**Background**

Builders of 1:14 radio-controlled hydraulic excavators want to sort and load scrap as the full-size machines do. They need a five-tine orange-peel grab that hangs from the excavator's quick coupler and works on the model's own oil and electricity. We expect to make 300 a year.

**Goals**

- Lift 2 kg.
- Close with at least 15 N at each tip, even from wide open, on lumps of uneven shape.
- Close fully within 1.5 s.
- Open to at least 145 mm across the tips.
- When closed, hold 5 mm pieces to a depth of 15 mm, with the load still in view above that.
- Turn endlessly either way at 12 rpm.
- Hang plumb by itself, with at least 65° of free swing each way in the plane of the stick and 50° each way across it.
- Take a 25 N sideways push at the tips with the swings at their ends.
- Survive a knock on one tine without damage to the slewing drive.
- Let the owner change the slewing drive without opening an oil line.

**Constraints**

- Quick coupler: two parallel 6 mm pins, 52 mm apart, with 40 mm clear between the plates that carry them.
- Height from the coupler pins to the lowest point, hanging closed: 280 mm at most.
- Width over the closed tines: 135 mm at most.
- Mass: 1.5 kg at most.
- Oil: one pair of 3 mm hoses, 20 bar, 0.3 l/min, from a valve that shuts both lines at rest. Proof pressure is 30 bar.
- Electricity: a reversible 12 V supply, 1.5 A at most.
- Use is outdoors and in halls, among sand, wet earth and sharp metal.

The designer's answer:

## What the load cases ask

The grab and its load weigh about 3.3 kg, or 33 N. That is small. The hard cases are these:

- **Wide open.** The cylinders have their poorest leverage here, and 15 N is still wanted at each tip.
- **Sideways push.** 25 N at the tips acts 191 mm below the lower swing pin and 221 mm below the upper one. The small hanger sees 4.8 and 5.5 N·m.
- **Height.** Hanger, swivel, slewing drive and tines share 280 mm.

## Where the drives go

| Choice | Taken | Alternative | Why it loses |
|---|---|---|---|
| Closing the tines | Five cylinders round the tower | One central cylinder | It takes the core that the slewing motor needs. Stacked there at about 59 mm long, it raises 254 mm to about 313. It also stops every tine at the first lump. |
| Slewing motor | Inside the tower | Above the swivel | Its 56 mm length makes the grab about 310 mm high. |
| Motor's case | Held by the lug | Turning with the tower | Its leads would need a slip ring. |
| Closing stroke | Rod extends | Rod retracts | 132 N × 8.9 / 76 mm = 15.5 N before friction, which leaves nothing in hand. |

The height is 31 mm from coupler pins to upper swing, 30.5 to the lower swing, and 193 to the lowest point: 254 mm.

## Fifteen newtons from wide open

Each cylinder has a 10 mm bore, a 4 mm rod and 14.5 mm of stroke. At 20 bar it pushes 78.5 mm² × 2 MPa = 157 N. The rod pin sits 14 mm from the tine's pivot, and the stroke turns the tine through 65°.

- Wide open, the lever is 8.9 mm: 157 × 8.9 / 76 = 18 N at the tip. I expect about 15 N after friction.
- Closed, it is 13.3 mm: 157 × 13.3 / 72 = 29 N.

An 8 mm bore gives only 100 N, so 12 N at the tip.

The five cylinders lie in parallel, so each tine advances until it meets the load. They take 5 × 78.5 × 14.5 = 5.7 ml, which takes 1.1 s at the full 0.3 l/min. The closed valve holds the grip. The piston stops on the head at one end and on the cap at the other.

## A tine that needs no press tool

At 1,500 tines a year I avoid dies. Each blade is a single-curved sheet, cut flat and rolled. Its lower part fills a fifth of the bowl, and neighbours stand 0.65 mm apart. Above that it narrows, so the load shows. Behind the blade, two side plates, a back and a rib make a 12 mm wide box spine. Gussets brace the blade's wings, and a 6 mm ground tip takes the wear.

## Two oil lines and two wires through an endless joint

The lug's 10 mm stem carries two oil drillings to ring grooves in the distributor, which turns round it. Three O-rings, squeezed 13 %, seal the grooves above, between and below. They carry no load: a 6800 ball bearing below them takes the hanging load, and a bronze bush above takes the thrust when the grab is pushed down. The two stand 19 mm apart and share the tilt. A 25 N side push puts 25 × 151 / 19 = 199 N on the bush, or 12 MPa on the 10 × 1.7 mm that its chamfer leaves.

A 25 mm gearmotor stands shaft down in a sleeve. The sleeve's cap slides on a flat of the stem, so the case stays with the lug and the leads run straight up the stem. The shaft turns the tower through a slip clutch on the foot cover: 2 faces × 0.14 × 254 N × 8.4 mm = 0.6 N·m, where the gearbox bears 0.8.

The motor gives 0.3 N·m at 12 rpm. I estimate seal drag at 0.12 N·m when running, but up to 0.35 at breakaway. The start therefore relies on the motor's reserve above its rating.

## Swings that end on steel

Two crossed 4 mm pins let the grab hang plumb. The upper swing ends at 75° on saddles inside the hanger ears, the lower at 56° on horns of the lug's eye.

- Horn: 25 × 191 / 8.75 = 546 N on 7.6 × 1.5 mm, or 48 MPa.
- Saddles: 25 × 221 / 9 = 614 N for the pair.

The lower pin is hardened, because its 14 mm fork takes the whole moment when the upper stop is met.

## Pieces for 300 grabs a year

| Pieces | Material | Process and what it asks |
|---|---|---|
| Adapter, link and tower plates, ears, stops, tine sides and ribs | Mild steel S235, 1.5 to 3 mm | Laser-cut, the tine ears also bent; mostly located for welding by tabs and slots; pin holes reamed afterwards; painted |
| Rod, keeper and cheek bosses | Mild steel S235 | Turned and welded in; reamed or tapped afterwards |
| Tine back, gusset | Steel DC01, 1 mm | Laser-cut, rolled or folded |
| Blade, guard; tine tip | Structural steel S355, 1 mm; 6 mm | Laser-cut, then rolled, folded or ground |
| Mount, upper swing, pivot, top and rod pins; piston rod, drive hub | Stainless 303 | Turned; the rod is ground |
| Lower swing pin | Stainless 420 | Turned, hardened, ground |
| Lug with stem, barrel, rod eye | Free-cutting steel 11SMnPb30 | Turned and milled; stem ground, barrel honed |
| Distributor, motor sleeve and cap, cylinder head | Aluminium 6061-T6 | Turned, milled, anodised |
| Piston; swivel bush | Brass C360; phosphor bronze | Turned |
| Foot cover, keeper plate, clutch washer | Stainless 304 sheet | Laser-cut |

The main bought parts are the gearmotor, bearing, O-rings, disc spring, linings, fasteners, connectors and 22 banjo fittings.

## Hoses and leads

Ten short hoses run from two tiers of distributor ports: the upper tier closes the grab, the lower opens it. All outlets point the same way round. The rod-end banjos stand on thicker washers, 0.8 mm, so that their nuts turn clear of the cylinder heads.

At 30 bar the oil pulls on a hose's 2 mm stub with 3.14 mm² × 3 MPa = 9.4 N; I estimate the nut's hold at 18 N. The motor leads are tied to a supply hose, so a snag pulls on the tie. Each supply hose lies in a woven nylon sleeve, 3 mm inside and 4 mm outside, from its nut to the excavator; the tie goes round the sleeve.

## Assembly, and what comes out again

1. Weld, ream and paint the tower, tines, link and adapter.
2. Build lug, seals, bearing and distributor as one unit and screw it on the tower.
3. Push the motor, sleeve and clutch up from below and screw on the foot cover, which the clutch already holds.
4. Pin on tines and cylinders, then fit hoses, the two supply hoses in their sleeves, guards, link and adapter.

The sleeve is 27.8 mm across and the tower's core 30. To take the drive out, cut the lead tie and unscrew the lead socket from the adapter, so that the leads can follow. With five cover screws out, the whole drive then leaves downward between the open tines, and no oil line is touched.

Before the thread lock cures, each rod eye can be backed off up to 1 mm, so that the five tips meet evenly.

## Check against the brief

| Target | Verdict |
|---|---|
| 2 kg payload | Met: even all 2 kg on one tip, 25 mm inboard of its pivot, asks 0.5 N·m; the closed cylinder gives 2.1 |
| 15 N per tip, wide open | To be tested: 18 N before friction, about 15 after; if friction takes more than about 28 N of a cylinder's 157, the bore must grow |
| Close in 1.5 s | To be tested: 1.1 s at full flow, with nothing allowed for losses in the hoses |
| 145 mm opening | Met: 164 mm |
| Hold 5 mm pieces, 15 mm deep | Met: 0.65 mm between blades up to about 20 mm above the tips, about 3.3 mm at the centre |
| Endless, 12 rpm | Endless: met. Speed, and the start after a long rest: to be tested |
| Hang plumb, swing 65° and 50° | Swing: met, 75° and 56°. Plumb on the sleeved hoses: to be tested |
| 25 N sideways | To be tested, above all the lower pin in its short fork; the hand figures above are low, but leave that pin out. Each cheek loads it with 25 × 191 / 12 = 398 N; its bending stress at the tapped end has to be worked out first |
| Knock on a tine | Clutch set to slip at 0.6 N·m; to be tested |
| Drive change without opening oil lines | Met; the lead tie is cut and the lead socket freed first |
| Coupler | Met: 6 mm pins, 52 pitch, 40 clear |
| 280 mm high, 135 mm wide | Met: 254 and 123 mm |
| 1.5 kg | To be weighed: the pieces add up to about 1.34 kg, without hoses |
| 30 bar proof | To be tested; the cylinder head's 0.6 mm wall over its seal groove sees 3 × 12.8 / 1.2 = 32 MPa, the barrel's 0.6 mm nose 3 × 10 / 1.2 = 25 MPa |
| 12 V, 1.5 A | 0.6 A running and 1.3 A at the start are within it, but a reversal at speed is not: the excavator's controller must pause first, which the buyer has yet to confirm |
| One pair of 3 mm oil hoses | Met |
| Sand, wet earth, sharp metal | Open: the pins have no seals and the rods no wipers. Each cylinder head needs a wiper outside its rod seal before the trial in sand, which must show whether the pins need seals too |

Some weak spots stay open. There is no slewing brake, only friction in gears and seals. With both swings at their ends the adapter brushes a loose supply hose. A bare hose can't stay there: worn through at 20 bar, it sprays oil and may drop the load. That is why both supply hoses are sleeved over their whole length, so that the adapter rubs on the sleeve. Before release a trial has to show how long a sleeve lasts, and whether the grab still hangs plumb on the stiffer hoses. If the sleeve wears through, a hose guide, which isn't in the model yet, must keep the hose off the adapter. Renewing the union's seals means taking off banjos to reach the flange screws. Each cylinder head's port is cut on its own barrel, so the two stay a numbered pair.

design.py (build123d, millimetres) builds the pieces and their assembly, and ends with product, the parts list, where each made piece names the folder of its shop programs. Its other words: bodies: what moves as one, the first standing still; joins: how the copies of a body hold; joints: a tree, each at 0 in the pose drawn; flexible: thin and springy; stops: copies that meet at the end of a range; loops: pins that close a linkage; cables: drawn only; order: each copy with the way it comes from, and how far; show: about six seconds of the product at work; stands: false if it is held, hung or bolted down; mounted: what a wall, door or bench holds; part_of: the larger machine; yearly: how many are made in a year; spec: the ratings, loads, sizes and flows of such a product; drives: what moves each axis; tools: tool points with their payload; tolerances: datums, sizes and fits that matter, by piece. Part 1 of 3:

FILE: design.py
"""Five-tine hydraulic scrap grab for 1:14 model excavators, with a geared swivel."""

from math import acos, atan2, cos, degrees, hypot, pi, radians, sin, sqrt, tan

from build123d import *


SWIVEL_POSE, LINK_POSE, ADAPTER_POSE = -19.5, -55, -72
UPPER_SWING_END, LOWER_SWING_END = 75, 56  # each way from the straight hanger; with both at their ends the adapter still clears every fitting
GROUND_GAP = -1.1

# Sheets and fits
SHELL_T, LIGHT_T, MEDIUM_T, HEAVY_T = 1, 1.5, 2, 3
TAB_PLAY, FORK_PLAY, PIN_PLAY = 0.25, 0.4, 0.04  # a fork has that play on each side, for welding and paint
PIN_D, PIN_HEAD_D, PIN_HEAD_T, PIN_SCREW, PIN_TAP_DEPTH = 4, 8, 1.2, 2.5, 5.5
WASHER_T, LEAD_IN = 0.8, 0.3

# Adapter: x along the mount pins' line, z up from the upper swing pin
MOUNT_PITCH, MOUNT_Z, MOUNT_D, MOUNT_HEAD_D = 52, 31, 6, 8.5  # the two pins suit the excavator's quick coupler
MOUNT_GAP = 40
PLATE_Z, PLATE_FRONT, PLATE_BACK, PLATE_W, PLATE_BACK_W, PLATE_STEP = 8, -33, 28.5, 57, 62, 10
PLATE_NOTCH_W, PLATE_NOTCH_DEPTH, PLATE_HOLE_D = 37, 7, 3
PLATE_HOLES = [(16, 15.5), (-21.5, 14.5), (-21.5, 5.5)]
CHEEK_R, CHEEK_WAIST_Z, CHEEK_TAB_L = 8.3, 34.6, 8
CHEEK_TAB_X = PLATE_FRONT + CHEEK_TAB_L / 2
CHEEK_HOLE_X, CHEEK_HOLE_Z = 15, 29
HANGER_R, HANGER_BASE = 7, 24
SHARED_TAB_L, SHARED_TAB_H = 12, 1.4  # a cheek from above and an ear from below share one slot
SADDLE_R, SADDLE_REACH = 7.5, 9  # the upper swing's stops, inside the ears: the room for the link's round, and how far down its edge they bear
INSERT_D = 4  # the welded bosses that carry small threads
ADAPTER_W = MOUNT_GAP + 2 * HEAVY_T

# Cross link: x along the lower swing pin, z up from it
LINK_L, LINK_W, LINK_LOBE_R = 30.5, 14, 5
LINK_SPAN = MOUNT_GAP - 2 * FORK_PLAY
LINK_BOX_LOW, LINK_BOX_HIGH = 9.5, 20
LINK_FLOOR_Z, LINK_LID_Z, LINK_FLOOR_TAB, LINK_LID_TAB = 10, 17.5, 9, 4
LINK_STOP_Z, LINK_STOP_TAB = 8, 5  # the rib under the floor, which ends the lower swing
VENT_D = 3

# Lug and stem of the rotary union
SWING_Z, LUG_R, LUG_WAIST, LUG_NECK_L, LUG_T, SPACER_D = 194, 7, 11.5, 5, 7.6, 9
CROWN_R, HORN_TIP, HORN_LAND = 6.4, 9.5, 1.5  # the link's rib passes over the eye's crown, and meets one of two horns that are added to the round eye as stops
COLLAR_D, COLLAR_LOW, COLLAR_TOP, COLLAR_EDGE = 25, 174.7, 179.5, 0.6
INLET_X = 8.5
PORT_D = 3  # M3, the port of model hydraulics
PORT_DEPTH, PORT_THREAD = 4.2, 3.45
STEM_D, STEM_END, STEM_SLIP, STEM_FLAT = 10, 146.5, 0.01, 3.4
FEED_RELIEF_D, FEED_RELIEF_W, FEED_D = 9.4, 1.6, 1.5  # the feed holes lie sunk, so that the seals pass over them unharmed
GALLERY_X, GALLERY_Y, GALLERY_D, GALLERY_TOP = 2.3, -0.7, 2.8, 177.2
CROSS_Z, CROSS_D, CROSS_END = 176.3, 1.6, 2.1
GALLERY_BALL_D, GALLERY_SEAT, CROSS_BALL_D, CROSS_SEAT, BALL_PRESS = 3, 3, 2, 1.7, 0.03  # each drilling is shut by a steel ball, pressed onto the step in its reamed mouth
LEAD_WAY_D, LEAD_BORE_D, LEAD_BORE_Y, LEAD_BORE_TOP, LEAD_EXIT_Z = 3.2, 3, 2.3, 178.3, 177
GROMMET_BORE, GROMMET_L, GROMMET_LIP_D, GROMMET_LIP_T = 1.7, 1.6, 4.6, 0.6  # its bore grips the two leads
# The seals lie between the stem's two bearings, and carry nothing: the ball bearing takes the hanging load, the bronze bush the push on a pile, and both the tilt
BEARING_OD, BEARING_W, BEARING_Z, BEARING_PRESS = 19, 5, 152, 0.01  # 6800
BUSH_OD, BUSH_T, BUSH_PRESS, BUSH_PLAY, BUSH_PROUD, END_PLAY = 17, 2, 0.04, 0.03, 0.3, 0.2
CLIP_GROOVE_D, CLIP_OD, CLIP_T = 9.5, 12.1, 1  # snap ring SW 10

# Distributor
TINES = 5
PITCH = 360 / TINES
DISC_D, DISC_TOP, FLANGE_T = 41, 155, 2.5
BODY_FLAT, BODY_TOP = 10.6, COLLAR_LOW - END_PLAY - BUSH_PROUD
CLOSE_TIER_Z, OPEN_TIER_Z, OPEN_TIER_DIP = 170.3, 162.4, 8
FLANGE_SCREW_R = 17.3
UNION_BORE_D, UNION_GLAND_D, UNION_SEALS_Z = 10.1, 11.73, (159.9, 165.7, 171.25)  # the rotary seals are squeezed 13 %
OIL_GROOVE_D, OIL_GROOVE_W, OIL_GROOVES_Z = 14, 2, (169, OPEN_TIER_Z)  # each cuts into the floors of its tier's five ports
SEAL_CORD, SEAL_GROOVE_W, SEAL_GROOVE_DEPTH = 1, 1.3, 0.8
SPIGOT_PLAY, SPIGOT_END = 0.3, 151.5

# Swivel drive: the gearmotor stands on its shaft in the tower's foot, and the stem keeps its case from turning, so that no lead crosses the swivel
SLEEVE_D, SLEEVE_WINDOW_TOP = 27.8, 100
SLEEVE_TOP, SLEEVE_FLOOR_T, SLEEVE_WINDOW_LOW, SLEEVE_STRAP_W = 149.3, 2, 84, 14
SLEEVE_SCREW_Z, SLEEVE_SCREWS = 146.2, (30, 150, 270)
CAP_LOW, CAP_RIM_T, CAP_CORNER_D = 144, 1, 2.6
GEARBOX_Z, GEARBOX_D, GEARBOX_L, MOTOR_D, MOTOR_L = 81.5, 25, 25, 24.4, 31  # 25GA370 gearmotor, for the most part
MOTOR_BOSS_D, MOTOR_PILOT_D, MOTOR_BOSS_H, MOTOR_SCREW_Y = 7, 7.2, 2.5, 8.5
SHAFT_D, SHAFT_FLAT, SHAFT_L = 4, 1.5, 12

# Slip clutch: the hub's flange and a keyed washer grip the foot cover between two greased linings. The disc spring, pressed to three quarters
# of its travel, gives 254 N, and little less as the linings wear: 2 faces x 0.14 x 254 N x 8.4 mm = 0.6 N m, where the gearbox bears 0.8
CLUTCH_D, CLUTCH_BORE_D, LINING_T, CLUTCH_TORQUE = 22, 10.2, 1, 0.6
SPRING_D, SPRING_T, SPRING_H = 20, 0.5, 0.66  # DIN 2093 C 20, 1.15 high when free
HUB_D, HUB_PITCH, HUB_FLAT, HUB_FLANGE_T, HUB_NECK_D, HUB_TOP = 10, 0.75, 4.2, 2, 9, 78.7
HUB_SCREW_D, HUB_SCREW_L, HUB_SCREW_Z = 3, 3, 76.3
CLUTCH_NUT_AF, CLUTCH_NUT_H = 16, 5  # ISO 4035

# Tower
BASE_D, BASE_Z, BASE_NOTCH_R = 59, 86, 20
BASE_TOP, DISC_LOW = BASE_Z + MEDIUM_T, DISC_TOP - MEDIUM_T
FOOT_D, FOOT_Z = 40, 65.5
DISC_BORE_D, CORE_D, FOOT_SCREW_R = 27.5, 30, 17.3  # the drive goes in and out through the core, from below
RIB_IN, RIB_HEAD_R, RIB_FOOT_R, RIB_SEAT_L, RIB_BACKING_GAP = CORE_D / 2, 20, 28, 28, 0.3
RIB_TOP_TAB, RIB_FOOT_TAB, TOP_EAR_TAB = (15.5, 18.5), (17.5, 23.5), (15, 18)
TOP_TAB_H = 1  # the tabs end inside the disc, so that their plug welds lie flush under the flange
TOP_PIN_R, TOP_PIN_Z, TOP_PIN_D, TOP_PIN_HEAD_D, TOP_EAR_R, TOP_EAR_GAP = 20.6, 145.5, 3, 5.5, 5.3, 7
PIVOT_R, PIVOT_Z, BASE_EAR_R, BASE_EAR_UPSTAND = 27, 75.5, 6.2, 25
GUARD_CREASE_R, GUARD_CREASE_Z, GUARD_LEAN, GUARD_FOLD = 37.8, 115, 21.4, 38
GUARD_UPPER_L, GUARD_LOWER_L, GUARD_TOP_W, GUARD_W, GUARD_FOOT_W = 36, 26, 14, 26, 10.6
GUARD_SCREWS, GUARD_HOLE_AT, GUARD_HOLE_PITCH, SMALL_HOLE_D = (6.2, 16), 19, 7.4, 1.8

# Tine: x outward and y up from its pivot
SPINE_W, ROD_PIN = 12, (14, -0.5)
BLADE_CENTRE, BLADE_R, BLADE_FROM, BLADE_CORNER, BLADE_TO = (-7, -35.5), 27, 63, -35, -69
BLADE_TOP_L, BLADE_TOP_W, BLADE_TIP_L, BLADE_GAP = 3.5, 22, 30, 0.4
BACK_CENTRE, BACK_R, BACK_FROM, BACK_TO, BACK_SUNK, BACK_TOP_L = (-2, -36), 36, 29, -79, 0.8, 2.6
SPINE_END = 17.5
TINE_RIB_TAB, BACK_TAB_FROM, BACK_TAB_L = (28.5, 32.5), 24, 2
GUSSET_H, GUSSET_SPREAD, GUSSET_REACH = 10, 31, 28
TIP_W, TIP_L, TIP_T, TIP_POINT = 16, 12.8, 6, 1.2
BOSS_D, KEEPER_L, KEEPER_ANGLE, KEEPER_R, KEEPER_END_R, KEEPER_BOSS_L = 8, 8.6, -55, 3.5, 2.4, 2.5
BASE_EAR_GAP = SPINE_W + 2 * FORK_PLAY
BASE_EAR_W = BASE_EAR_GAP + 2 * MEDIUM_T

# Cylinder: z along it, 0 at the top pin, x toward the ports
BARREL_D, ROD_D, EYE_R, EYE_T, EYE_NECK = 12, 4, 4.7, 5.2, 6.5
BORE_D, STROKE, PISTON_L, SLIDE_PLAY, BAR = 10, 14.5, 8, 0.06, 20
BARREL_L, CAP_SEAM, CAP_PORT, CAP_FLAT, CAP_FLAT_END, TONGUE_L = 41.2, 12.5, 7.2, 4.7, 10.8, 6.5
NOSE_D, NOSE_L, BARREL_THREAD_L, FINE_PITCH, CAP_PASSAGE_D = 11.2, 3.4, 4.3, 0.5, 3.5
HEAD_D, HEAD_L, HEAD_PORT, HEAD_FLAT, HEAD_FLAT_L = 14, 18, 10, 6.5, 6.8
HEAD_SOCKET, HEAD_THREAD_L, HEAD_GROOVE_D, HEAD_GROOVE_W = 7.2, 3.8, 12.8, 1.6
HEAD_RECESS_D, HEAD_RECESS, ROD_SEAL_AT = 6, 12, 15.2
ROD_THREAD_L, ROD_RELIEF_D, ROD_RELIEF_W = 4.3, 2.3, 1.3
CYLINDER_L = hypot(PIVOT_R + ROD_PIN[0] - TOP_PIN_R, TOP_PIN_Z - PIVOT_Z - ROD_PIN[1])
CYLINDER_LEAN = degrees(atan2(PIVOT_R + ROD_PIN[0] - TOP_PIN_R, TOP_PIN_Z - PIVOT_Z - ROD_PIN[1]))
ROD_L = CYLINDER_L - BARREL_L - EYE_NECK
BORE_END, CAP_PASSAGE_END = BARREL_L - PISTON_L - STROKE, CAP_PORT - 2.2

# Banjo fittings, M3 for 3 x 1.5 hose
BANJO_W, SEAL_D, SEAL_T, BOLT_HEAD_T, BOLT_THREAD_L = 6.2, 5, 0.5, 2, 3
NUT_D, NUT_L, NIPPLE_D, NIPPLE_L, HOSE_D, LEAD_D = 6.1, 5.6, 4.5, 2.8, 3, 0.9
STUB_D, HOSE_BORE = 2, 1.5  # the stub swells the hose, and the nut clamps it there
HOSE_SLEEVE_D = 4  # over each supply hose, a woven nylon sleeve: the adapter brushes it when both swings are at their ends
THICK_SEAL_T = 0.8  # under each rod-end banjo, so that its nut turns clear of the head's round

UP = (Align.CENTER, Align.CENTER, Align.MIN)
DOWN = (Align.CENTER, Align.CENTER, Align.MAX)


def polar(centre, radius, angle, on=0.0):
    """A point on a circle, moved on along the tangent, anticlockwise."""
    a = radians(angle)
    return centre[0] + radius * cos(a) - on * sin(a), centre[1] + radius * sin(a) + on * cos(a)


def half_section(points):
    """The sketch of a turned piece, from (radius, z) corners."""
    with BuildSketch(Plane.XZ) as sketch:
        with BuildLine():
            Polyline(*points, close=True)
        make_face()
    return sketch.sketch


def radial(angle, radius, z):
    """A plane that looks outward at that angle round z."""
    return Plane((*polar((0, 0), radius, angle), z), x_dir=(0, 0, 1), z_dir=(*polar((0, 0), 1, angle), 0))


def bore(plane, diameter, depth, point=False):
    """A drilled hole behind a plane; with a point, depth runs to the drill's 140 degree tip."""
    cone = diameter / 2 * tan(radians(20)) if point else 0
    section = half_section([(0, 1), (diameter / 2, 1), (diameter / 2, cone - depth), (0, -depth)])
    return Solid.revolve(section.face(), 360, Axis.Z).moved(plane.location)


def folded(first, second, span, angle, radius, thickness):
    """Two flanges and their bend about y. Each flange's sketch runs out along x from the bend; span is the bend's reach along y."""
    with BuildPart(mode=Mode.PRIVATE) as part:
        extrude(Pos(0, 0, -radius) * first, thickness, dir=(0, 0, -1))
        turned = Rot(0, angle, 0) * Pos(0, 0, -radius) * Rot(0, 180, 0)
        extrude(turned * second, thickness, dir=Plane(turned).z_dir)
        with BuildSketch(Plane.YZ):
            with Locations((span[0], -radius - thickness)):
                Rectangle(span[1] - span[0], thickness, align=Align.MIN)
        revolve(axis=Axis.Y, revolution_arc=angle)
    return part.part


# ---- Adapter

def make_adapter_plate():
    row = (MOUNT_GAP + HEAVY_T) / 2
    with BuildPart() as part:
        with BuildSketch() as sketch:
            edge = [(PLATE_FRONT, PLATE_W / 2), (PLATE_STEP, PLATE_W / 2), (PLATE_STEP + 1, PLATE_BACK_W / 2), (PLATE_BACK, PLATE_BACK_W / 2)]
            Polygon(*((x, -y) for x, y in edge), *reversed(edge), align=None)
            fillet(sketch.vertices(), 0.6)
            with Locations((PLATE_FRONT, 0)):
                RectangleRounded(2 * PLATE_NOTCH_DEPTH, PLATE_NOTCH_W, 5, mode=Mode.SUBTRACT)
            with Locations([(x, side * y) for x, y in PLATE_HOLES for side in (-1, 1)]):
                Circle(PLATE_HOLE_D / 2, mode=Mode.SUBTRACT)
            for x, length in ((CHEEK_TAB_X, CHEEK_TAB_L), (0, SHARED_TAB_L)):
                with Locations((x, -row), (x, row)):
                    Rectangle(length + TAB_PLAY, HEAVY_T + TAB_PLAY, mode=Mode.SUBTRACT)
            with Locations((0, HEAVY_T - row), (0, row - HEAVY_T)):  # for the swing stops
                Rectangle(SHARED_TAB_L + TAB_PLAY, HEAVY_T + TAB_PLAY, mode=Mode.SUBTRACT)
        extrude(amount=HEAVY_T)
    return part.part


def make_adapter_cheek():
    foot, front, back = PLATE_Z + HEAVY_T, (-MOUNT_PITCH / 2, MOUNT_Z), (MOUNT_PITCH / 2, MOUNT_Z)
    waist = 2 * degrees(atan2(MOUNT_Z + CHEEK_R - CHEEK_WAIST_Z, MOUNT_PITCH / 2))
    with BuildPart() as part:
        with BuildSketch():
            with BuildLine():
                Line((PLATE_FRONT, foot), (PLATE_BACK - 2, foot))
                Line((PLATE_BACK - 2, foot), polar(back, CHEEK_R, -25))
                ThreePointArc(polar(back, CHEEK_R, -25), polar(back, CHEEK_R, 45), polar(back, CHEEK_R, 90 + waist))
                ThreePointArc(polar(back, CHEEK_R, 90 + waist), (0, CHEEK_WAIST_Z), polar(front, CHEEK_R, 90 - waist))
                lobe = ThreePointArc(polar(front, CHEEK_R, 90 - waist), polar(front, CHEEK_R, 135), polar(front, CHEEK_R, 200))
                TangentArc(lobe @ 1, (PLATE_FRONT, foot), tangent=lobe % 1)
            make_face()
            for x, length, height in ((CHEEK_TAB_X, CHEEK_TAB_L, HEAVY_T), (0, SHARED_TAB_L, SHARED_TAB_H)):
                with Locations((x, foot - height / 2)):
                    Rectangle(length, height)
            with Locations((-CHEEK_HOLE_X, CHEEK_HOLE_Z), (CHEEK_HOLE_X, CHEEK_HOLE_Z)):
                Circle((INSERT_D + TAB_PLAY) / 2, mode=Mode.SUBTRACT)
        extrude(amount=HEAVY_T)
        with Locations(front, back):
            Hole(MOUNT_D / 2)
    return part.part


def welded_boss(diameter, length, hole_d):
    with BuildPart() as part:
        Cylinder(diameter / 2, length, align=UP)
        chamfer(part.edges().filter_by(GeomType.CIRCLE), LEAD_IN)
        Hole(hole_d / 2)
    return part.part


def make_cheek_boss():
    return welded_boss(INSERT_D, HEAVY_T, 2)  # M2


def make_hanger_ear():
    corner = (HANGER_BASE / 2, PLATE_Z)
    touch = degrees(atan2(corner[1], corner[0]) - acos(HANGER_R / hypot(*corner)))
    with BuildPart() as part:
        with BuildSketch():
            with BuildLine():
                Polyline(polar((0, 0), HANGER_R, touch), corner, (-corner[0], PLATE_Z), polar((0, 0), HANGER_R, 180 - touch))
                ThreePointArc(polar((0, 0), HANGER_R, 180 - touch), (0, -HANGER_R), polar((0, 0), HANGER_R, touch))
            make_face()
            with Locations((0, PLATE_Z + SHARED_TAB_H / 2)):
                Rectangle(SHARED_TAB_L, SHARED_TAB_H)
        extrude(amount=HEAVY_T)
        Hole(PIN_D / 2)
    return part.part


def make_swing_stop():
    """A saddle inside each hanger ear; the link's side lies flat on one of its slopes at each end of the upper swing"""
    heel, toe = (polar((0, 0), LINK_W / 2, UPPER_SWING_END, -on) for on in (sqrt(SADDLE_R ** 2 - (LINK_W / 2) ** 2), SADDLE_REACH))
    tab, plate_top = SHARED_TAB_L / 2, PLATE_Z + HEAVY_T
    with BuildPart() as part:
        with BuildSketch():
            with BuildLine():
                RadiusArc((0, SADDLE_R), heel, SADDLE_R)
                Polyline(heel, toe, (toe[0], PLATE_Z), (tab, PLATE_Z), (tab, plate_top), (0, plate_top))
                mirror(about=Plane.YZ)
            make_face()
        extrude(amount=HEAVY_T)
    return part.part


# ---- Cross link

def make_link_cheek():
    neck, shoulder = polar((0, 0), LINK_LOBE_R, -15), (LINK_SPAN / 2 - 4, LINK_BOX_LOW)
    with BuildPart() as part:
        with BuildSketch():
            with BuildLine():
                lobe = RadiusArc((0, -LINK_LOBE_R), neck, -LINK_LOBE_R)
                TangentArc(neck, shoulder, tangent=lobe % 1)
                Polyline(shoulder, (LINK_SPAN / 2, LINK_BOX_LOW), (LINK_SPAN / 2, LINK_BOX_HIGH), (0, LINK_BOX_HIGH))
                mirror(about=Plane.YZ)
            make_face()
            with Locations((0, LINK_FLOOR_Z + LIGHT_T / 2)):
                Rectangle(LINK_FLOOR_TAB + TAB_PLAY, LIGHT_T + TAB_PLAY, mode=Mode.SUBTRACT)
        extrude(amount=MEDIUM_T)
        Hole(PIN_D / 2)
    return part.part


def make_link_side():
    with BuildPart() as part:
        with BuildSketch():
            with Locations((0, LINK_L)):
                Circle(LINK_W / 2)
                Rectangle(LINK_W, LINK_L - LINK_BOX_HIGH, align=(Align.CENTER, Align.MAX))
                Rectangle(LINK_W - 2 * MEDIUM_T, LINK_L - LINK_BOX_LOW, align=(Align.CENTER, Align.MAX))
            with Locations((0, LINK_LID_Z + LIGHT_T / 2)):
                Rectangle(LINK_LID_TAB + TAB_PLAY, LIGHT_T + TAB_PLAY, mode=Mode.SUBTRACT)
        extrude(amount=MEDIUM_T)
        with Locations((0, LINK_L)):
            Hole(PIN_D / 2)
    return part.part


def make_link_floor():
    with BuildPart() as part:
        with BuildSketch():
            Rectangle(LINK_W - 2 * MEDIUM_T, LINK_SPAN - 2 * MEDIUM_T)
            Rectangle(LINK_W, LINK_FLOOR_TAB)
            Rectangle(LINK_STOP_TAB + TAB_PLAY, HEAVY_T + TAB_PLAY, mode=Mode.SUBTRACT)
        extrude(amount=LIGHT_T)
    return part.part


def make_link_stop():
    """A rib from cheek to cheek under the floor; its tab is welded from inside the box, so that no bead lies where the lug's horns bear"""
    with BuildPart() as part:
        with BuildSketch():
            with Locations((0, LINK_STOP_Z)):
                Rectangle(LINK_W - 2 * MEDIUM_T - TAB_PLAY, LINK_FLOOR_Z - LINK_STOP_Z, align=(Align.CENTER, Align.MIN))
            with Locations((0, LINK_FLOOR_Z)):
                Rectangle(LINK_STOP_TAB, LIGHT_T, align=(Align.CENTER, Align.MIN))
        extrude(amount=HEAVY_T)
    return part.part


def make_link_lid():
    with BuildPart() as part:
        with BuildSketch():
            Rectangle(LINK_W - 2 * MEDIUM_T, LINK_SPAN - 2 * MEDIUM_T)
            Rectangle(LINK_LID_TAB, LINK_SPAN)
            Circle(VENT_D / 2, mode=Mode.SUBTRACT)  # vents the welded box
        extrude(amount=LIGHT_T)
    return part.part


# ---- Pins

def pin_profile(diameter, grip, head_d):
    """A headed pin from its head's face down; it stands proud of the fork, so that its washer leaves it free."""
    r, end = (diameter - PIN_PLAY) / 2, -grip - FORK_PLAY
    return [(0, end), (r - LEAD_IN, end), (r, end + LEAD_IN), (r, 0), (head_d / 2, 0),
            (head_d / 2, PIN_HEAD_T - LEAD_IN), (head_d / 2 - LEAD_IN, PIN_HEAD_T), (0, PIN_HEAD_T)]


def tapped_pin(diameter, grip, head_d):
    with BuildPart() as part:
        revolve(half_section(pin_profile(diameter, grip, head_d)), Axis.Z)
        end = Plane((0, 0, -grip - FORK_PLAY), z_dir=(0, 0, -1))
        add(bore(end, PIN_SCREW, PIN_TAP_DEPTH), mode=Mode.SUBTRACT)
        add(bore(end, 2.05, PIN_TAP_DEPTH + 1.5, point=True), mode=Mode.SUBTRACT)
    return part.part


def make_mount_pin():
    return tapped_pin(MOUNT_D, ADAPTER_W, MOUNT_HEAD_D)


def make_upper_swing_pin():
    return tapped_pin(PIN_D, ADAPTER_W, PIN_HEAD_D)


def make_lower_swing_pin():
    """Hardened and ground: its short fork takes the whole moment when the grab is pushed against the upper stop."""
    return tapped_pin(PIN_D, LINK_W, PIN_HEAD_D)


def make_pivot_pin():
    return tapped_pin(PIN_D, BASE_EAR_W, PIN_HEAD_D)


TOP_GRIP = TOP_EAR_GAP + 2 * LIGHT_T
E_CLIP_D, E_CLIP_T, E_CLIP_GROOVE_W = 2.3, 0.6, 0.65  # DIN 6799
TOP_PIN_PROFILE = pin_profile(TOP_PIN_D, TOP_GRIP + E_CLIP_GROOVE_W + 1, TOP_PIN_HEAD_D)


def make_top_pin():
    with BuildPart() as part:
        revolve(half_section(TOP_PIN_PROFILE), Axis.Z)
        with BuildSketch(Plane.XY.offset(-TOP_GRIP - FORK_PLAY)):
            Circle(TOP_PIN_D)
            Circle(E_CLIP_D / 2, mode=Mode.SUBTRACT)
        extrude(amount=-E_CLIP_GROOVE_W, mode=Mode.SUBTRACT)
    return part.part


ROD_PIN_L = SPINE_W + 3
ROD_PIN_TAP_DEPTH = 4.5


def make_rod_pin():
    with BuildPart() as part:
        Cylinder((PIN_D - PIN_PLAY) / 2, ROD_PIN_L, align=DOWN)
        chamfer(part.edges().filter_by(GeomType.CIRCLE), LEAD_IN)
        add(bore(Plane.XY, 2, ROD_PIN_TAP_DEPTH), mode=Mode.SUBTRACT)  # M2
        add(bore(Plane.XY, 1.6, ROD_PIN_TAP_DEPTH + 1.5, point=True), mode=Mode.SUBTRACT)
    return part.part


SUNK_HEAD_D, M2_CLEAR_D, M3_CLEAR_D = 4.5, 2.2, 3.2  # ISO 10642 M2


def make_keeper_plate():
    flank = degrees(acos((KEEPER_R - KEEPER_END_R) / KEEPER_L))
    big, small = (0, 0), (KEEPER_L, 0)
    with BuildPart() as part:
        with BuildSketch():
            with BuildLine():
                ThreePointArc(polar(big, KEEPER_R, flank), (-KEEPER_R, 0), polar(big, KEEPER_R, -flank))
                ThreePointArc(polar(small, KEEPER_END_R, flank), (KEEPER_L + KEEPER_END_R, 0), polar(small, KEEPER_END_R, -flank))
                for side in (-1, 1):
                    Line(polar(big, KEEPER_R, side * flank), polar(small, KEEPER_END_R, side * flank))
            make_face()
            with Locations(small):
                Circle(SMALL_HOLE_D / 2, mode=Mode.SUBTRACT)
        extrude(amount=LIGHT_T)
        with Locations((0, 0, LIGHT_T)):
            CounterSinkHole(M2_CLEAR_D / 2, SUNK_HEAD_D / 2, counter_sink_angle=90)
    return part.part


# ---- Rotary union and swivel drive

STEM_R, TAIL_R = (STEM_D - STEM_SLIP) / 2, (STEM_D - SLIDE_PLAY) / 2
BEARING_TOP, CLIP_GROOVE_W = BEARING_Z + BEARING_W, CLIP_T + 0.1
TAIL_TOP = BEARING_Z - CLIP_GROOVE_W
LUG_STEM = [(0, STEM_END), (TAIL_R - LEAD_IN, STEM_END), (TAIL_R, STEM_END + 2 * LEAD_IN), (TAIL_R, TAIL_TOP), (STEM_R, BEARING_Z), (STEM_R, COLLAR_LOW),
            (COLLAR_D / 2 - LEAD_IN, COLLAR_LOW), (COLLAR_D / 2, COLLAR_LOW + LEAD_IN),
            (COLLAR_D / 2, COLLAR_TOP - COLLAR_EDGE), (COLLAR_D / 2 - COLLAR_EDGE, COLLAR_TOP), (0, COLLAR_TOP)]
SPACER_L = (LINK_W - 2 * MEDIUM_T - 2 * FORK_PLAY - LUG_T) / 2
HORN_ROOT_R = LINK_STOP_Z - CROWN_R
GALLERIES = [(side * GALLERY_X, GALLERY_Y) for side in (1, -1)]


def horn_point(out, beside):
    """On the eye: out along the link at the end of its swing, and to the side of it."""
    return polar((0, SWING_Z), out, 90 - LOWER_SWING_END, -beside)


def lug_outline():
    """The eye seen along its pin: x across, y up."""
    eye, flank = (0, SWING_Z), HEAVY_T / 2
    root_start = polar(eye, CROWN_R, 90 - LOWER_SWING_END + degrees(atan2(HORN_ROOT_R - flank, LINK_STOP_Z)))
    with BuildSketch() as sketch:
        with BuildLine():
            RadiusArc((0, SWING_Z + CROWN_R), root_start, CROWN_R)
            RadiusArc(root_start, horn_point(LINK_STOP_Z, flank), -HORN_ROOT_R)
            Polyline(horn_point(LINK_STOP_Z, flank), horn_point(HORN_TIP, flank), horn_point(HORN_TIP, flank + HORN_LAND), polar(eye, LUG_R, -30))
            ThreePointArc(polar(eye, LUG_R, -30), (LUG_WAIST / 2, SWING_Z - 5.5), (LUG_R, COLLAR_TOP + LUG_NECK_L))
            Polyline((LUG_R, COLLAR_TOP + LUG_NECK_L), (LUG_R, COLLAR_TOP), (0, COLLAR_TOP))
            mirror(about=Plane.YZ)
        make_face()
    return sketch.sketch


def port(plane):
    """A blind M3 port with a flat floor."""
    return [bore(plane, PORT_D, PORT_THREAD), bore(plane, 2.5, PORT_DEPTH)]


def make_swivel_lug():
    with BuildPart() as part:
        revolve(half_section(LUG_STEM), Axis.Z)
        extrude(Plane.YZ * lug_outline(), LUG_T / 2, both=True)
        with Locations(Plane.YZ), Locations((0, SWING_Z)):
            Hole(PIN_D / 2)
        with BuildSketch(Plane.XY.offset(BEARING_Z)):
            Circle(STEM_D)
            Circle(CLIP_GROOVE_D / 2, mode=Mode.SUBTRACT)
        extrude(amount=-CLIP_GROOVE_W, mode=Mode.SUBTRACT)
        with Locations((0, -STEM_FLAT, TAIL_TOP)):  # takes the gearmotor's reaction
            Box(STEM_D, STEM_D, STEM_D, align=(Align.CENTER, Align.MAX, Align.MAX), mode=Mode.SUBTRACT)
        # Oil runs from each inlet along a cross drilling, down a gallery, and out into its ring groove
        flank = [(FEED_RELIEF_D / 2, FEED_RELIEF_W / 2), (FEED_RELIEF_D / 2 + 1, FEED_RELIEF_W / 2 + 1)]
        for angle, place, groove in zip((0, 180), GALLERIES, OIL_GROOVES_Z):
            revolve(half_section([(r, groove - z) for r, z in flank] + [(r, groove + z) for r, z in reversed(flank)]), Axis.Z, mode=Mode.SUBTRACT)
            gallery, cross = Plane((*place, STEM_END), z_dir=(0, 0, -1)), radial(angle, COLLAR_D / 2, CROSS_Z)
            add([*port(Plane((*polar((0, 0), INLET_X, angle), COLLAR_TOP))),
                 bore(cross, CROSS_BALL_D - BALL_PRESS, CROSS_SEAT), bore(cross, CROSS_D, COLLAR_D / 2 - CROSS_END, point=True),
                 bore(gallery, GALLERY_BALL_D - BALL_PRESS, GALLERY_SEAT), bore(gallery, GALLERY_D, GALLERY_TOP - STEM_END, point=True),
                 bore(radial(angle, STEM_R, groove), FEED_D, STEM_R - GALLERY_X, point=True)], mode=Mode.SUBTRACT)
        # The motor's leads pass up the stem, and leave the collar at the back, below the link's reach
        add(bore(Plane((0, LEAD_BORE_Y, STEM_END), z_dir=(0, 0, -1)), LEAD_WAY_D, LEAD_BORE_TOP - STEM_END, point=True), mode=Mode.SUBTRACT)
        add(bore(radial(90, COLLAR_D / 2, LEAD_EXIT_Z), LEAD_BORE_D, COLLAR_D / 2 - LEAD_BORE_Y + 1, point=True), mode=Mode.SUBTRACT)
    return part.part


FLANGE_TOP, SPIGOT_R = DISC_TOP + FLANGE_T, (DISC_BORE_D - SPIGOT_PLAY) / 2
BODY_R = BODY_FLAT / cos(radians(PITCH / 4))
SEAT_R, BUSH_Z = (BEARING_OD - BEARING_PRESS) / 2, COLLAR_LOW - END_PLAY - BUSH_T
BEARING_SEAT = [(SEAT_R + LEAD_IN, SPIGOT_END), (SEAT_R, SPIGOT_END + LEAD_IN), (SEAT_R, BEARING_TOP),
                (BEARING_OD / 2 - 1, BEARING_TOP), (BEARING_OD / 2 - 1, BEARING_TOP + 0.3), (UNION_BORE_D / 2, BEARING_TOP + 0.3)]
BUSH_SEAT = [(BUSH_OD / 2 + LEAD_IN, BODY_TOP), (BUSH_OD / 2, BODY_TOP - LEAD_IN), (BUSH_OD / 2, BUSH_Z), (UNION_BORE_D / 2, BUSH_Z)]
DISTRIBUTOR_FOOT = [(SPIGOT_R - LEAD_IN, SPIGOT_END), (SPIGOT_R, SPIGOT_END + LEAD_IN), (SPIGOT_R, DISC_TOP), (DISC_D / 2, DISC_TOP),
                    (DISC_D / 2, FLANGE_TOP - LEAD_IN), (DISC_D / 2 - LEAD_IN, FLANGE_TOP)]
OUTLETS = [(k * PITCH, CLOSE_TIER_Z) for k in range(TINES)] + [((k + 0.5) * PITCH, OPEN_TIER_Z) for k in range(TINES)]


def make_distributor():
    with BuildPart() as part:
        revolve(half_section([(0, SPIGOT_END), *DISTRIBUTOR_FOOT, (0, FLANGE_TOP)]), Axis.Z)
        with BuildSketch(Plane.XY.offset(FLANGE_TOP)):
            RegularPolygon(BODY_R, 2 * TINES, rotation=PITCH / 4)
        extrude(amount=BODY_TOP - FLANGE_TOP)
        revolve(half_section([(0, SPIGOT_END), *BEARING_SEAT, *reversed(BUSH_SEAT), (0, BODY_TOP)]), Axis.Z, mode=Mode.SUBTRACT)
        for heights, diameter, width in ((UNION_SEALS_Z, UNION_GLAND_D, SEAL_GROOVE_W), (OIL_GROOVES_Z, OIL_GROOVE_D, OIL_GROOVE_W)):
            with Locations([(0, 0, z) for z in heights]):
                Cylinder(diameter / 2, width, mode=Mode.SUBTRACT)
        add([hole for angle, z in OUTLETS for hole in port(radial(angle, BODY_FLAT, z))], mode=Mode.SUBTRACT)
        with Locations((0, 0, FLANGE_TOP)), PolarLocations(FLANGE_SCREW_R, TINES):
            CounterSinkHole(M2_CLEAR_D / 2, SUNK_HEAD_D / 2, FLANGE_T + 1, counter_sink_angle=90)
    return part.part


BUSH_BORE_R, BUSH_R = (STEM_D + BUSH_PLAY) / 2, (BUSH_OD + BUSH_PRESS) / 2
BUSH_PROFILE = [(BUSH_BORE_R + LEAD_IN, BUSH_T), (BUSH_BORE_R, BUSH_T - LEAD_IN), (BUSH_BORE_R, 0), (BUSH_R - LEAD_IN, 0), (BUSH_R, LEAD_IN), (BUSH_R, BUSH_T)]


def make_swivel_bush():
    """The stem's upper bearing, and the thrust washer under its collar; greased"""
    with BuildPart() as part:
        revolve(half_section(BUSH_PROFILE), Axis.Z)
    return part.part


SLEEVE_R, SLEEVE_BORE_R, SLEEVE_LOW = SLEEVE_D / 2, (GEARBOX_D + 0.1) / 2, GEARBOX_Z - SLEEVE_FLOOR_T
SLEEVE_SKIN = [(SLEEVE_R - LEAD_IN, SLEEVE_LOW), (SLEEVE_R, SLEEVE_LOW + LEAD_IN), (SLEEVE_R, SLEEVE_TOP)]
SLEEVE_BORE = [(SLEEVE_BORE_R + LEAD_IN, SLEEVE_TOP), (SLEEVE_BORE_R, SLEEVE_TOP - LEAD_IN), (SLEEVE_BORE_R, GEARBOX_Z)]


def make_motor_sleeve():
    """Passes the gearbox's reaction up to the stem, and shuts in the motor's end and its plug; the bare gearbox lies in its two windows."""
    with BuildPart() as part:
        revolve(half_section([(0, SLEEVE_LOW), *SLEEVE_SKIN, *SLEEVE_BORE, (0, GEARBOX_Z)]), Axis.Z)
        Hole(MOTOR_PILOT_D / 2, 200)
        with Locations((0, -MOTOR_SCREW_Y), (0, MOTOR_SCREW_Y)):
            Hole(M3_CLEAR_D / 2, 200)
        with Locations([(side * (SLEEVE_STRAP_W + SLEEVE_D) / 2, 0, SLEEVE_WINDOW_LOW) for side in (-1, 1)]):
            Box(SLEEVE_D, SLEEVE_D, SLEEVE_WINDOW_TOP - SLEEVE_WINDOW_LOW, align=UP, mode=Mode.SUBTRACT)
        for angle in SLEEVE_SCREWS:
            with Locations(radial(angle, SLEEVE_R, SLEEVE_SCREW_Z)):
                CounterSinkHole(M2_CLEAR_D / 2, SUNK_HEAD_D / 2, 3, counter_sink_angle=90)
    return part.part


CAP_R, CAP_TOP, CAP_FLOOR = SLEEVE_BORE_R - SLIDE_PLAY / 2, SLEEVE_TOP + CAP_RIM_T, CAP_LOW + GROMMET_L
CAP_SKIN = [(CAP_R - LEAD_IN, CAP_LOW), (CAP_R, CAP_LOW + LEAD_IN), (CAP_R, SLEEVE_TOP), (SLEEVE_R, SLEEVE_TOP), (SLEEVE_R, CAP_TOP)]
CAP_TAP_DEPTH, CAP_FLAT_Y = 4, -STEM_FLAT - SLIDE_PLAY
CAP_CORNERS = [(side * 3.3, -2.8) for side in (-1, 1)]  # drilled out, for the edges of the stem's flat


def cap_socket():
    with BuildSketch() as sketch:
        Circle(STEM_D / 2)
        with Locations((0, CAP_FLAT_Y)):
            Rectangle(STEM_D, STEM_D, align=(Align.CENTER, Align.MAX), mode=Mode.SUBTRACT)
        with Locations(CAP_CORNERS):
            Circle(CAP_CORNER_D / 2)
    return sketch.sketch


def make_sleeve_cap():
    """Its D-shaped socket slides on the stem's tail: it passes torque only, and lets the drive find its own line"""
    with BuildPart() as part:
        revolve(half_section([(0, CAP_LOW), *CAP_SKIN, (0, CAP_TOP)]), Axis.Z)
        extrude(Plane.XY.offset(CAP_FLOOR) * cap_socket(), CAP_TOP - CAP_FLOOR, dir=(0, 0, 1), mode=Mode.SUBTRACT)
        with Locations((0, LEAD_BORE_Y, CAP_FLOOR)):
            Hole(LEAD_BORE_D / 2)
        for seat in (radial(angle, CAP_R, SLEEVE_SCREW_Z) for angle in SLEEVE_SCREWS):
            add([bore(seat, 2, CAP_TAP_DEPTH), bore(seat, 1.6, CAP_TAP_DEPTH + 1.5, point=True)], mode=Mode.SUBTRACT)  # M2
    return part.part


COVER_Z = FOOT_Z - MEDIUM_T
HUB_SEAT, CLUTCH_WASHER_Z = COVER_Z - LINING_T, FOOT_Z + LINING_T
SPRING_Z = CLUTCH_WASHER_Z + SHELL_T
CLUTCH_NUT_Z = SPRING_Z + SPRING_H
HUB_LOW, HUB_THREAD_TOP, HUB_FLAT_LOW = HUB_SEAT - HUB_FLANGE_T, CLUTCH_NUT_Z + CLUTCH_NUT_H + 0.5, CLUTCH_WASHER_Z - 0.5
HUB_REAMED, HUB_DRILLED = GEARBOX_Z - SHAFT_L - 1, GEARBOX_Z - SHAFT_L - 2.5
HUB_PROFILE = [(HUB_NECK_D / 2 - LEAD_IN, HUB_TOP), (HUB_NECK_D / 2, HUB_TOP - LEAD_IN), (HUB_NECK_D / 2, HUB_THREAD_TOP + 0.5), (HUB_D / 2, HUB_THREAD_TOP),
               (HUB_D / 2, HUB_SEAT), (CLUTCH_D / 2, HUB_SEAT), (CLUTCH_D / 2, HUB_LOW + 1), (CLUTCH_D / 2 - 1, HUB_LOW)]


def make_drive_hub():
    """Sits on the gearmotor's shaft, and carries the clutch; its flat keeps the clutch's washer from turning the nut"""
    with BuildPart() as part:
        revolve(half_section([(0, HUB_TOP), *HUB_PROFILE, (0, HUB_LOW)]), Axis.Z)
        with Locations((-HUB_FLAT, 0, HUB_FLAT_LOW)):
            Box(HUB_D, HUB_D, HUB_TOP, align=(Align.MAX, Align.CENTER, Align.MIN), mode=Mode.SUBTRACT)
        mouth = Plane.XY.offset(HUB_TOP)
        add([bore(mouth, SHAFT_D, HUB_TOP - HUB_REAMED), bore(mouth, SHAFT_D - 0.2, HUB_TOP - HUB_DRILLED, point=True),
             bore(radial(0, HUB_NECK_D / 2, HUB_SCREW_Z), HUB_SCREW_D, HUB_NECK_D / 2)], mode=Mode.SUBTRACT)
        with Locations((0, 0, HUB_TOP)):
            Cone(SHAFT_D / 2, SHAFT_D / 2 + LEAD_IN, LEAD_IN, align=DOWN, mode=Mode.SUBTRACT)
    return part.part


def make_clutch_washer():
    with BuildPart() as part:
        with BuildSketch():
            Circle(CLUTCH_D / 2)
            with BuildSketch(mode=Mode.SUBTRACT):
                Circle(CLUTCH_BORE_D / 2)
                with Locations((-HUB_FLAT - TAB_PLAY / 2, 0)):
                    Rectangle(HUB_D, HUB_D, align=(Align.MAX, Align.CENTER), mode=Mode.SUBTRACT)
        extrude(amount=SHELL_T)
    return part.part


def make_foot_cover():
    """Shuts the tower from below, and is the clutch's driven plate; with its five screws out, the whole drive draws off the stem and no oil line is opened."""
    with BuildPart() as part:
        Cylinder(FOOT_D / 2, MEDIUM_T, align=UP)
        Hole(CLUTCH_BORE_D / 2)
        with Locations((0, 0, MEDIUM_T)), PolarLocations(FOOT_SCREW_R, TINES):
            CounterSinkHole(M2_CLEAR_D / 2, SUNK_HEAD_D / 2, counter_sink_angle=90)
    return part.part


# ---- Tower

def tab_slot(tab, thickness, offset=0.0):
    """The slot for a tab that runs along x from tab[0] to tab[1]."""
    with BuildSketch() as sketch:
        with Locations(((tab[0] + tab[1]) / 2, offset)):
            Rectangle(tab[1] - tab[0] + TAB_PLAY, thickness + TAB_PLAY)
    return sketch.sketch


def make_top_disc():
    with BuildPart() as part:
        with BuildSketch():
            Circle(DISC_D / 2)
            Circle(DISC_BORE_D / 2, mode=Mode.SUBTRACT)
            for k in range(TINES):
                add(Rot(0, 0, (k + 0.5) * PITCH) * tab_slot(RIB_TOP_TAB, HEAVY_T), mode=Mode.SUBTRACT)
                for side in (-1, 1):
                    add(Rot(0, 0, k * PITCH) * tab_slot(TOP_EAR_TAB, LIGHT_T, side * (TOP_EAR_GAP + LIGHT_T) / 2), mode=Mode.SUBTRACT)
        extrude(amount=MEDIUM_T)
        with PolarLocations(FLANGE_SCREW_R, TINES):
            Hole(1)  # M2
    return part.part


def make_base_disc():
    with BuildPart() as part:
        with BuildSketch():
            Circle(BASE_D / 2)
            Circle(CORE_D / 2, mode=Mode.SUBTRACT)
            with PolarLocations(BASE_NOTCH_R - TAB_PLAY / 2, TINES):
                Rectangle(BASE_D, BASE_EAR_W + TAB_PLAY, align=(Align.MIN, Align.CENTER), mode=Mode.SUBTRACT)
            for k in range(TINES):
                add(Rot(0, 0, (k + 0.5) * PITCH) * tab_slot(RIB_FOOT_TAB, HEAVY_T), mode=Mode.SUBTRACT)
        extrude(amount=MEDIUM_T)
    return part.part


def make_foot_plate():
    with BuildPart() as part:
        with BuildSketch():
            Circle(FOOT_D / 2)
            Circle(CORE_D / 2, mode=Mode.SUBTRACT)
        extrude(amount=MEDIUM_T)
        with PolarLocations(FOOT_SCREW_R, TINES):
            Hole(1)  # M2
    return part.part


# The guard's bend axis, and the way up its upper facet, in the rib's plane
GUARD_SETBACK = 2 * SHELL_T * tan(radians(GUARD_FOLD / 2))
GUARD_AXIS = polar((GUARD_CREASE_R, GUARD_CREASE_Z), -2 * SHELL_T, GUARD_LEAN, GUARD_SETBACK)
GUARD_TAP_DEPTH = 4


def guard_seat(on, out=0.0):
    return polar(GUARD_AXIS, SHELL_T + out, GUARD_LEAN, on)


def guard_backing(on):
    return polar(GUARD_AXIS, SHELL_T - RIB_BACKING_GAP, GUARD_LEAN - GUARD_FOLD, -on)


def guard_screw_seat(on):
    return Plane((*guard_seat(on), HEAVY_T / 2), z_dir=(*polar((0, 0), 1, GUARD_LEAN), 0))


def make_tower_rib():
    """Ties the two discs together, carries a guard's upper facet and backs its lower one"""
    with BuildPart() as part:
        with BuildSketch():
            Polygon((RIB_IN, BASE_TOP), (RIB_FOOT_R, BASE_TOP), guard_backing(GUARD_LOWER_L), guard_backing(1), guard_seat(1), guard_seat(RIB_SEAT_L),
                    (RIB_HEAD_R, guard_seat(RIB_SEAT_L)[1]), (RIB_HEAD_R, DISC_LOW), (RIB_IN, DISC_LOW), align=None)
            for tab, z, thickness in ((RIB_FOOT_TAB, BASE_Z, MEDIUM_T), (RIB_TOP_TAB, DISC_LOW, TOP_TAB_H)):
                with Locations((tab[0], z)):
                    Rectangle(tab[1] - tab[0], thickness, align=Align.MIN)
            with BuildSketch(mode=Mode.SUBTRACT) as window:
                Polygon((RIB_IN + 3, BASE_TOP + 3), (RIB_FOOT_R - 2.5, BASE_TOP + 3), guard_seat(2, -3.5), guard_seat(3, -7), guard_seat(20, -7), guard_seat(RIB_SEAT_L - 3, -3), (RIB_IN + 3, TOP_PIN_Z - 8), align=None)
                fillet(window.vertices(), 1)
        extrude(amount=HEAVY_T)
        for seat in map(guard_screw_seat, GUARD_SCREWS):
            add([bore(seat, 1.6, GUARD_TAP_DEPTH), bore(seat, 1.25, GUARD_TAP_DEPTH + 1.2, point=True)], mode=Mode.SUBTRACT)  # M1.6
    return part.part


def make_cylinder_ear():
    pin, inner = (TOP_PIN_R, TOP_PIN_Z), sqrt((CORE_D / 2) ** 2 - (TOP_EAR_GAP / 2) ** 2)
    with BuildPart() as part:
        with BuildSketch():
            with BuildLine():
                Polyline(polar(pin, TOP_EAR_R, 42), (DISC_D / 2, DISC_LOW), (inner, DISC_LOW), (inner, TOP_PIN_Z - TOP_EAR_R), polar(pin, TOP_EAR_R, -90))
                ThreePointArc(polar(pin, TOP_EAR_R, -90), polar(pin, TOP_EAR_R, 0), polar(pin, TOP_EAR_R, 42))
            make_face()
            with Locations((TOP_EAR_TAB[0], DISC_LOW)):
                Rectangle(TOP_EAR_TAB[1] - TOP_EAR_TAB[0], TOP_TAB_H, align=Align.MIN)
        extrude(amount=LIGHT_T)
        with Locations(pin):
            Hole(TOP_PIN_D / 2)
    return part.part


# One strip, bent to a vee, gives an ear to each of two neighbouring tines
BASE_EAR_BEND_R, BASE_EAR_FOLD = 2 * MEDIUM_T, 180 - PITCH  # so wide a bend keeps out of the core
BASE_EAR_AXIS = (BASE_EAR_W / 2 + BASE_EAR_BEND_R) / sin(radians(PITCH / 2))
BASE_EAR_START = BASE_EAR_AXIS * cos(radians(PITCH / 2))
BASE_EAR_SPAN = (FOOT_Z + MEDIUM_T, BASE_Z)
BASE_EAR_PIN = (PIVOT_R - BASE_EAR_START, PIVOT_Z)


def base_ear_flange():
    pin, notch, upstand = BASE_EAR_PIN, BASE_NOTCH_R - BASE_EAR_START, BASE_EAR_UPSTAND - BASE_EAR_START
    with BuildSketch() as sketch:
        with BuildLine():
            Polyline(polar(pin, BASE_EAR_R, 90), (upstand, BASE_Z - 3), (upstand, BASE_TOP), (notch, BASE_TOP), (notch, BASE_Z), (0, BASE_Z),
                     (0, BASE_EAR_SPAN[0]), (notch, BASE_EAR_SPAN[0]), polar(pin, BASE_EAR_R, -80))
            ThreePointArc(polar(pin, BASE_EAR_R, -80), polar(pin, BASE_EAR_R, 0), polar(pin, BASE_EAR_R, 90))
        make_face()
    return sketch.sketch

def base_ear_pivots():
    faces = (Pos(0, 0, -BASE_EAR_BEND_R), Rot(0, BASE_EAR_FOLD, 0) * Pos(0, 0, -BASE_EAR_BEND_R - MEDIUM_T) * Rot(0, 180, 0))
    return [Plane(face * Pos(*BASE_EAR_PIN)) for face in faces]


def make_tine_ear():
    with BuildPart() as part:
        add(folded(base_ear_flange(), base_ear_flange(), BASE_EAR_SPAN, BASE_EAR_FOLD, BASE_EAR_BEND_R, MEDIUM_T))
        add([bore(pivot, PIN_D, MEDIUM_T + 1) for pivot in base_ear_pivots()], mode=Mode.SUBTRACT)
    return part.part


def guard_facet(length, end_w, holes):
    with BuildSketch() as sketch:
        Polygon((0, -GUARD_W / 2), (length, -end_w / 2), (length, end_w / 2), (0, GUARD_W / 2), align=None)
        fillet(sketch.vertices().group_by(Axis.X)[-1], 0.6)
        with Locations(holes):
            Circle(SMALL_HOLE_D / 2, mode=Mode.SUBTRACT)
    return sketch.sketch


def guard_facets():
    return (guard_facet(GUARD_UPPER_L, GUARD_TOP_W, [(on, 0) for on in GUARD_SCREWS]),
            guard_facet(GUARD_LOWER_L, GUARD_FOOT_W, [(GUARD_HOLE_AT, side * GUARD_HOLE_PITCH / 2) for side in (-1, 1)]))


def make_guard():
    with BuildPart() as part:
        add(folded(*guard_facets(), (-GUARD_W / 2, GUARD_W / 2), GUARD_FOLD, SHELL_T, SHELL_T))
    return part.part


# ---- Tine

BLADE_OUT = BLADE_R + SHELL_T
SPINE_FOOT = polar(BLADE_CENTRE, BLADE_OUT, BLADE_TO, -SPINE_END)
# The back runs on straight until it is level with the spine's end
BACK_RUN = sum((a - b) * c for a, b, c in zip(SPINE_FOOT, polar(BACK_CENTRE, BACK_R, BACK_TO), polar((0, 0), 0, BLADE_TO, -1))) / cos(radians(BLADE_TO - BACK_TO))
KEEPER_SCREW = polar(ROD_PIN, KEEPER_L, KEEPER_ANGLE)
TINE_RIB_AT = BACK_TOP_L + LIGHT_T / 2


def make_tine_side():
    root, heel = polar(BLADE_CENTRE, BLADE_OUT, BLADE_FROM, BLADE_TOP_L), polar(BACK_CENTRE, BACK_R, BACK_TO, -BACK_RUN)
    with BuildPart() as part:
        with BuildSketch():
            with BuildLine():
                Polyline(polar((0, 0), 6, 250), root, polar(BLADE_CENTRE, BLADE_OUT, BLADE_FROM))
                ThreePointArc(*(polar(BLADE_CENTRE, BLADE_OUT, a) for a in (BLADE_FROM, 0, BLADE_TO)))
                Polyline(polar(BLADE_CENTRE, BLADE_OUT, BLADE_TO), SPINE_FOOT, heel, polar(BACK_CENTRE, BACK_R, BACK_TO))
                ThreePointArc(*(polar(BACK_CENTRE, BACK_R, a) for a in (BACK_TO, 0, BACK_FROM)))
                FilletPolyline(polar(BACK_CENTRE, BACK_R, BACK_FROM), (19.9, 0), (18, 5.5), (2.5, 9), (0.5, 11.8), radius=2)
                Polyline((0.5, 11.8), (-1, 11.5), polar((0, 0), 6, 155))
                RadiusArc(polar((0, 0), 6, 155), polar((0, 0), 6, 250), -6)
            make_face()
            with Locations(ROD_PIN):
                Circle((BOSS_D + TAB_PLAY) / 2, mode=Mode.SUBTRACT)
            with Locations(KEEPER_SCREW):
                Circle((INSERT_D + TAB_PLAY) / 2, mode=Mode.SUBTRACT)
            add(Pos(*BACK_CENTRE) * Rot(0, 0, BACK_FROM) * tab_slot(TINE_RIB_TAB, LIGHT_T, TINE_RIB_AT), mode=Mode.SUBTRACT)
            floor, start, end = BACK_IN - TAB_PLAY, (BACK_TAB_FROM, -TAB_PLAY / 2), (BACK_FROM, BACK_TAB_L + TAB_PLAY / 2)
            Polygon(*(polar(BACK_CENTRE, r, *at) for r, at in ((floor, start), (BACK_R + 3, start), (BACK_R + 3, end), (floor, end))), align=None, mode=Mode.SUBTRACT)
        extrude(amount=LIGHT_T)
        Hole(PIN_D / 2)
    return part.part


def blade_half_width(angle, on=0.0):
    """Below its corner the blade fills its fifth of the bulb, less a gap; above, it narrows to open the window."""
    if angle <= BLADE_CORNER:
        return (PIVOT_R + polar(BLADE_CENTRE, BLADE_R, angle, -on)[0]) * tan(radians(PITCH / 2)) - BLADE_GAP
    return BLADE_TOP_W / 2 + (blade_half_width(BLADE_CORNER) - BLADE_TOP_W / 2) * ((BLADE_FROM - angle) / (BLADE_FROM - BLADE_CORNER)) ** 2


def blade_flanges():
    with BuildSketch() as point:
        wide, narrow = blade_half_width(BLADE_TO), blade_half_width(BLADE_TO, BLADE_TIP_L)
        Polygon((0, -wide), (BLADE_TIP_L, -narrow), (BLADE_TIP_L, narrow), (0, wide), align=None)
    with BuildSketch() as top:
        Rectangle(BLADE_TOP_L, BLADE_TOP_W, align=(Align.MIN, Align.CENTER))
        fillet(top.vertices().group_by(Axis.X)[-1], 1.5)
    return point.sketch, top.sketch


def make_blade():
    """Rolled about y; the pointed flat runs out along x."""
    point, top = blade_flanges()
    with BuildPart() as part:
        for first, last in ((BLADE_TO, BLADE_CORNER), (BLADE_CORNER, BLADE_FROM)):
            for angle in [first + (last - first) * k / 10 for k in range(11)]:
                with BuildSketch(Plane.YZ.rotated((0, angle - BLADE_TO, 0))):
                    with Locations((0, -BLADE_R - SHELL_T / 2)):
                        Rectangle(2 * blade_half_width(angle), SHELL_T)
            loft()
        extrude(Pos(0, 0, -BLADE_R) * point, SHELL_T, dir=(0, 0, -1))
        turned = Rot(0, BLADE_FROM - BLADE_TO, 0) * Pos(0, 0, -BLADE_R) * Rot(0, 180, 0)
        extrude(turned * top, SHELL_T, dir=Plane(turned).z_dir)
    return part.part


SPINE_GAP, BACK_IN = SPINE_W - 2 * LIGHT_T, BACK_R - BACK_SUNK - SHELL_T


def back_flanges():
    with BuildSketch() as foot:
        Rectangle(BACK_RUN - 0.6, SPINE_GAP, align=(Align.MIN, Align.CENTER))
    with BuildSketch() as top:
        Rectangle(BACK_TOP_L, SPINE_GAP, align=(Align.MIN, Align.CENTER))
        Rectangle(BACK_TAB_L, SPINE_W, align=(Align.MIN, Align.CENTER))
    return foot.sketch, top.sketch


def make_tine_back():
    """Its two tabs lie in notches of the sides."""
    with BuildPart() as part:
        add(folded(*back_flanges(), (-SPINE_GAP / 2, SPINE_GAP / 2), BACK_FROM - BACK_TO, BACK_IN, SHELL_T))
        with BuildSketch(Plane.YZ.rotated((0, BACK_TAB_FROM - BACK_TO, 0))):
            with Locations((0, -BACK_IN - SHELL_T / 2)):
                Rectangle(SPINE_W, SHELL_T)
        revolve(axis=Axis.Y, revolution_arc=BACK_FROM - BACK_TAB_FROM)
    return part.part


TINE_RIB_FOOT = BLADE_OUT + sum((a - b) * c for a, b, c in zip(BLADE_CENTRE, BACK_CENTRE, polar((0, 0), 1, BACK_FROM)))


def make_tine_rib():
    """Shuts the spine under the rod's pocket; x runs out from the centre of the back."""
    with BuildPart() as part:
        with BuildSketch():
            for (start, end), width in (((TINE_RIB_FOOT, BACK_R - BACK_SUNK), SPINE_GAP), (TINE_RIB_TAB, SPINE_W)):
                with Locations((start, 0)):
                    Rectangle(end - start, width, align=(Align.MIN, Align.CENTER))
            with Locations((TINE_RIB_FOOT + VENT_D, 0)):
                Circle(VENT_D / 2, mode=Mode.SUBTRACT)  # vents the welded spine
        extrude(amount=LIGHT_T)
    return part.part


def gusset_point(angle):
    """Where a gusset's facet meets the blade, that many degrees from its ridge: (along the blade, across it, out from its centre)."""
    out, along = polar((0, 0), BLADE_OUT + 0.02, angle)
    root_out, root_along = polar((0, 0), BLADE_OUT + 0.02, GUSSET_SPREAD)
    apex = BLADE_OUT + GUSSET_H
    drop = apex - out - along * (apex - root_out) / root_along
    return Vector(along, SPINE_W / 2 + (GUSSET_REACH - SPINE_W / 2) * drop / GUSSET_H, out)


GUSSET_APEX = Vector(0, SPINE_W / 2, BLADE_OUT + GUSSET_H)
GUSSET_RIDGE = (Vector(0, GUSSET_REACH, BLADE_OUT) - GUSSET_APEX).normalized()
GUSSET_NORMAL = (gusset_point(GUSSET_SPREAD) - GUSSET_APEX).cross(GUSSET_RIDGE).normalized()
GUSSET_FOLD = 2 * (90 - degrees(acos(GUSSET_NORMAL.X)))
GUSSET_PLANE = Plane(GUSSET_APEX + GUSSET_RIDGE.cross(GUSSET_NORMAL) * SHELL_T * tan(radians(GUSSET_FOLD / 2)) - GUSSET_NORMAL * SHELL_T,
                     x_dir=GUSSET_RIDGE.cross(GUSSET_NORMAL), z_dir=-GUSSET_NORMAL)


def gusset_facet():
    flat = lambda p: tuple(GUSSET_PLANE.to_local_coords(p))[:2]
    edge = [flat(gusset_point(GUSSET_SPREAD * k / 8)) for k in range(9)]
    with BuildSketch() as sketch:
        with BuildLine():
            for k in range(0, 8, 2):
                ThreePointArc(*edge[k:k + 3])
            Polyline(edge[-1], flat(GUSSET_APEX), edge[0])
        make_face()
        Rectangle(GUSSET_REACH, 4 * GUSSET_REACH, align=(Align.MIN, Align.CENTER), mode=Mode.INTERSECT)
    return sketch.sketch


def gusset_span():
    return tuple(sorted(v.Y for v in gusset_facet().vertices() if abs(v.X) < 1e-6))
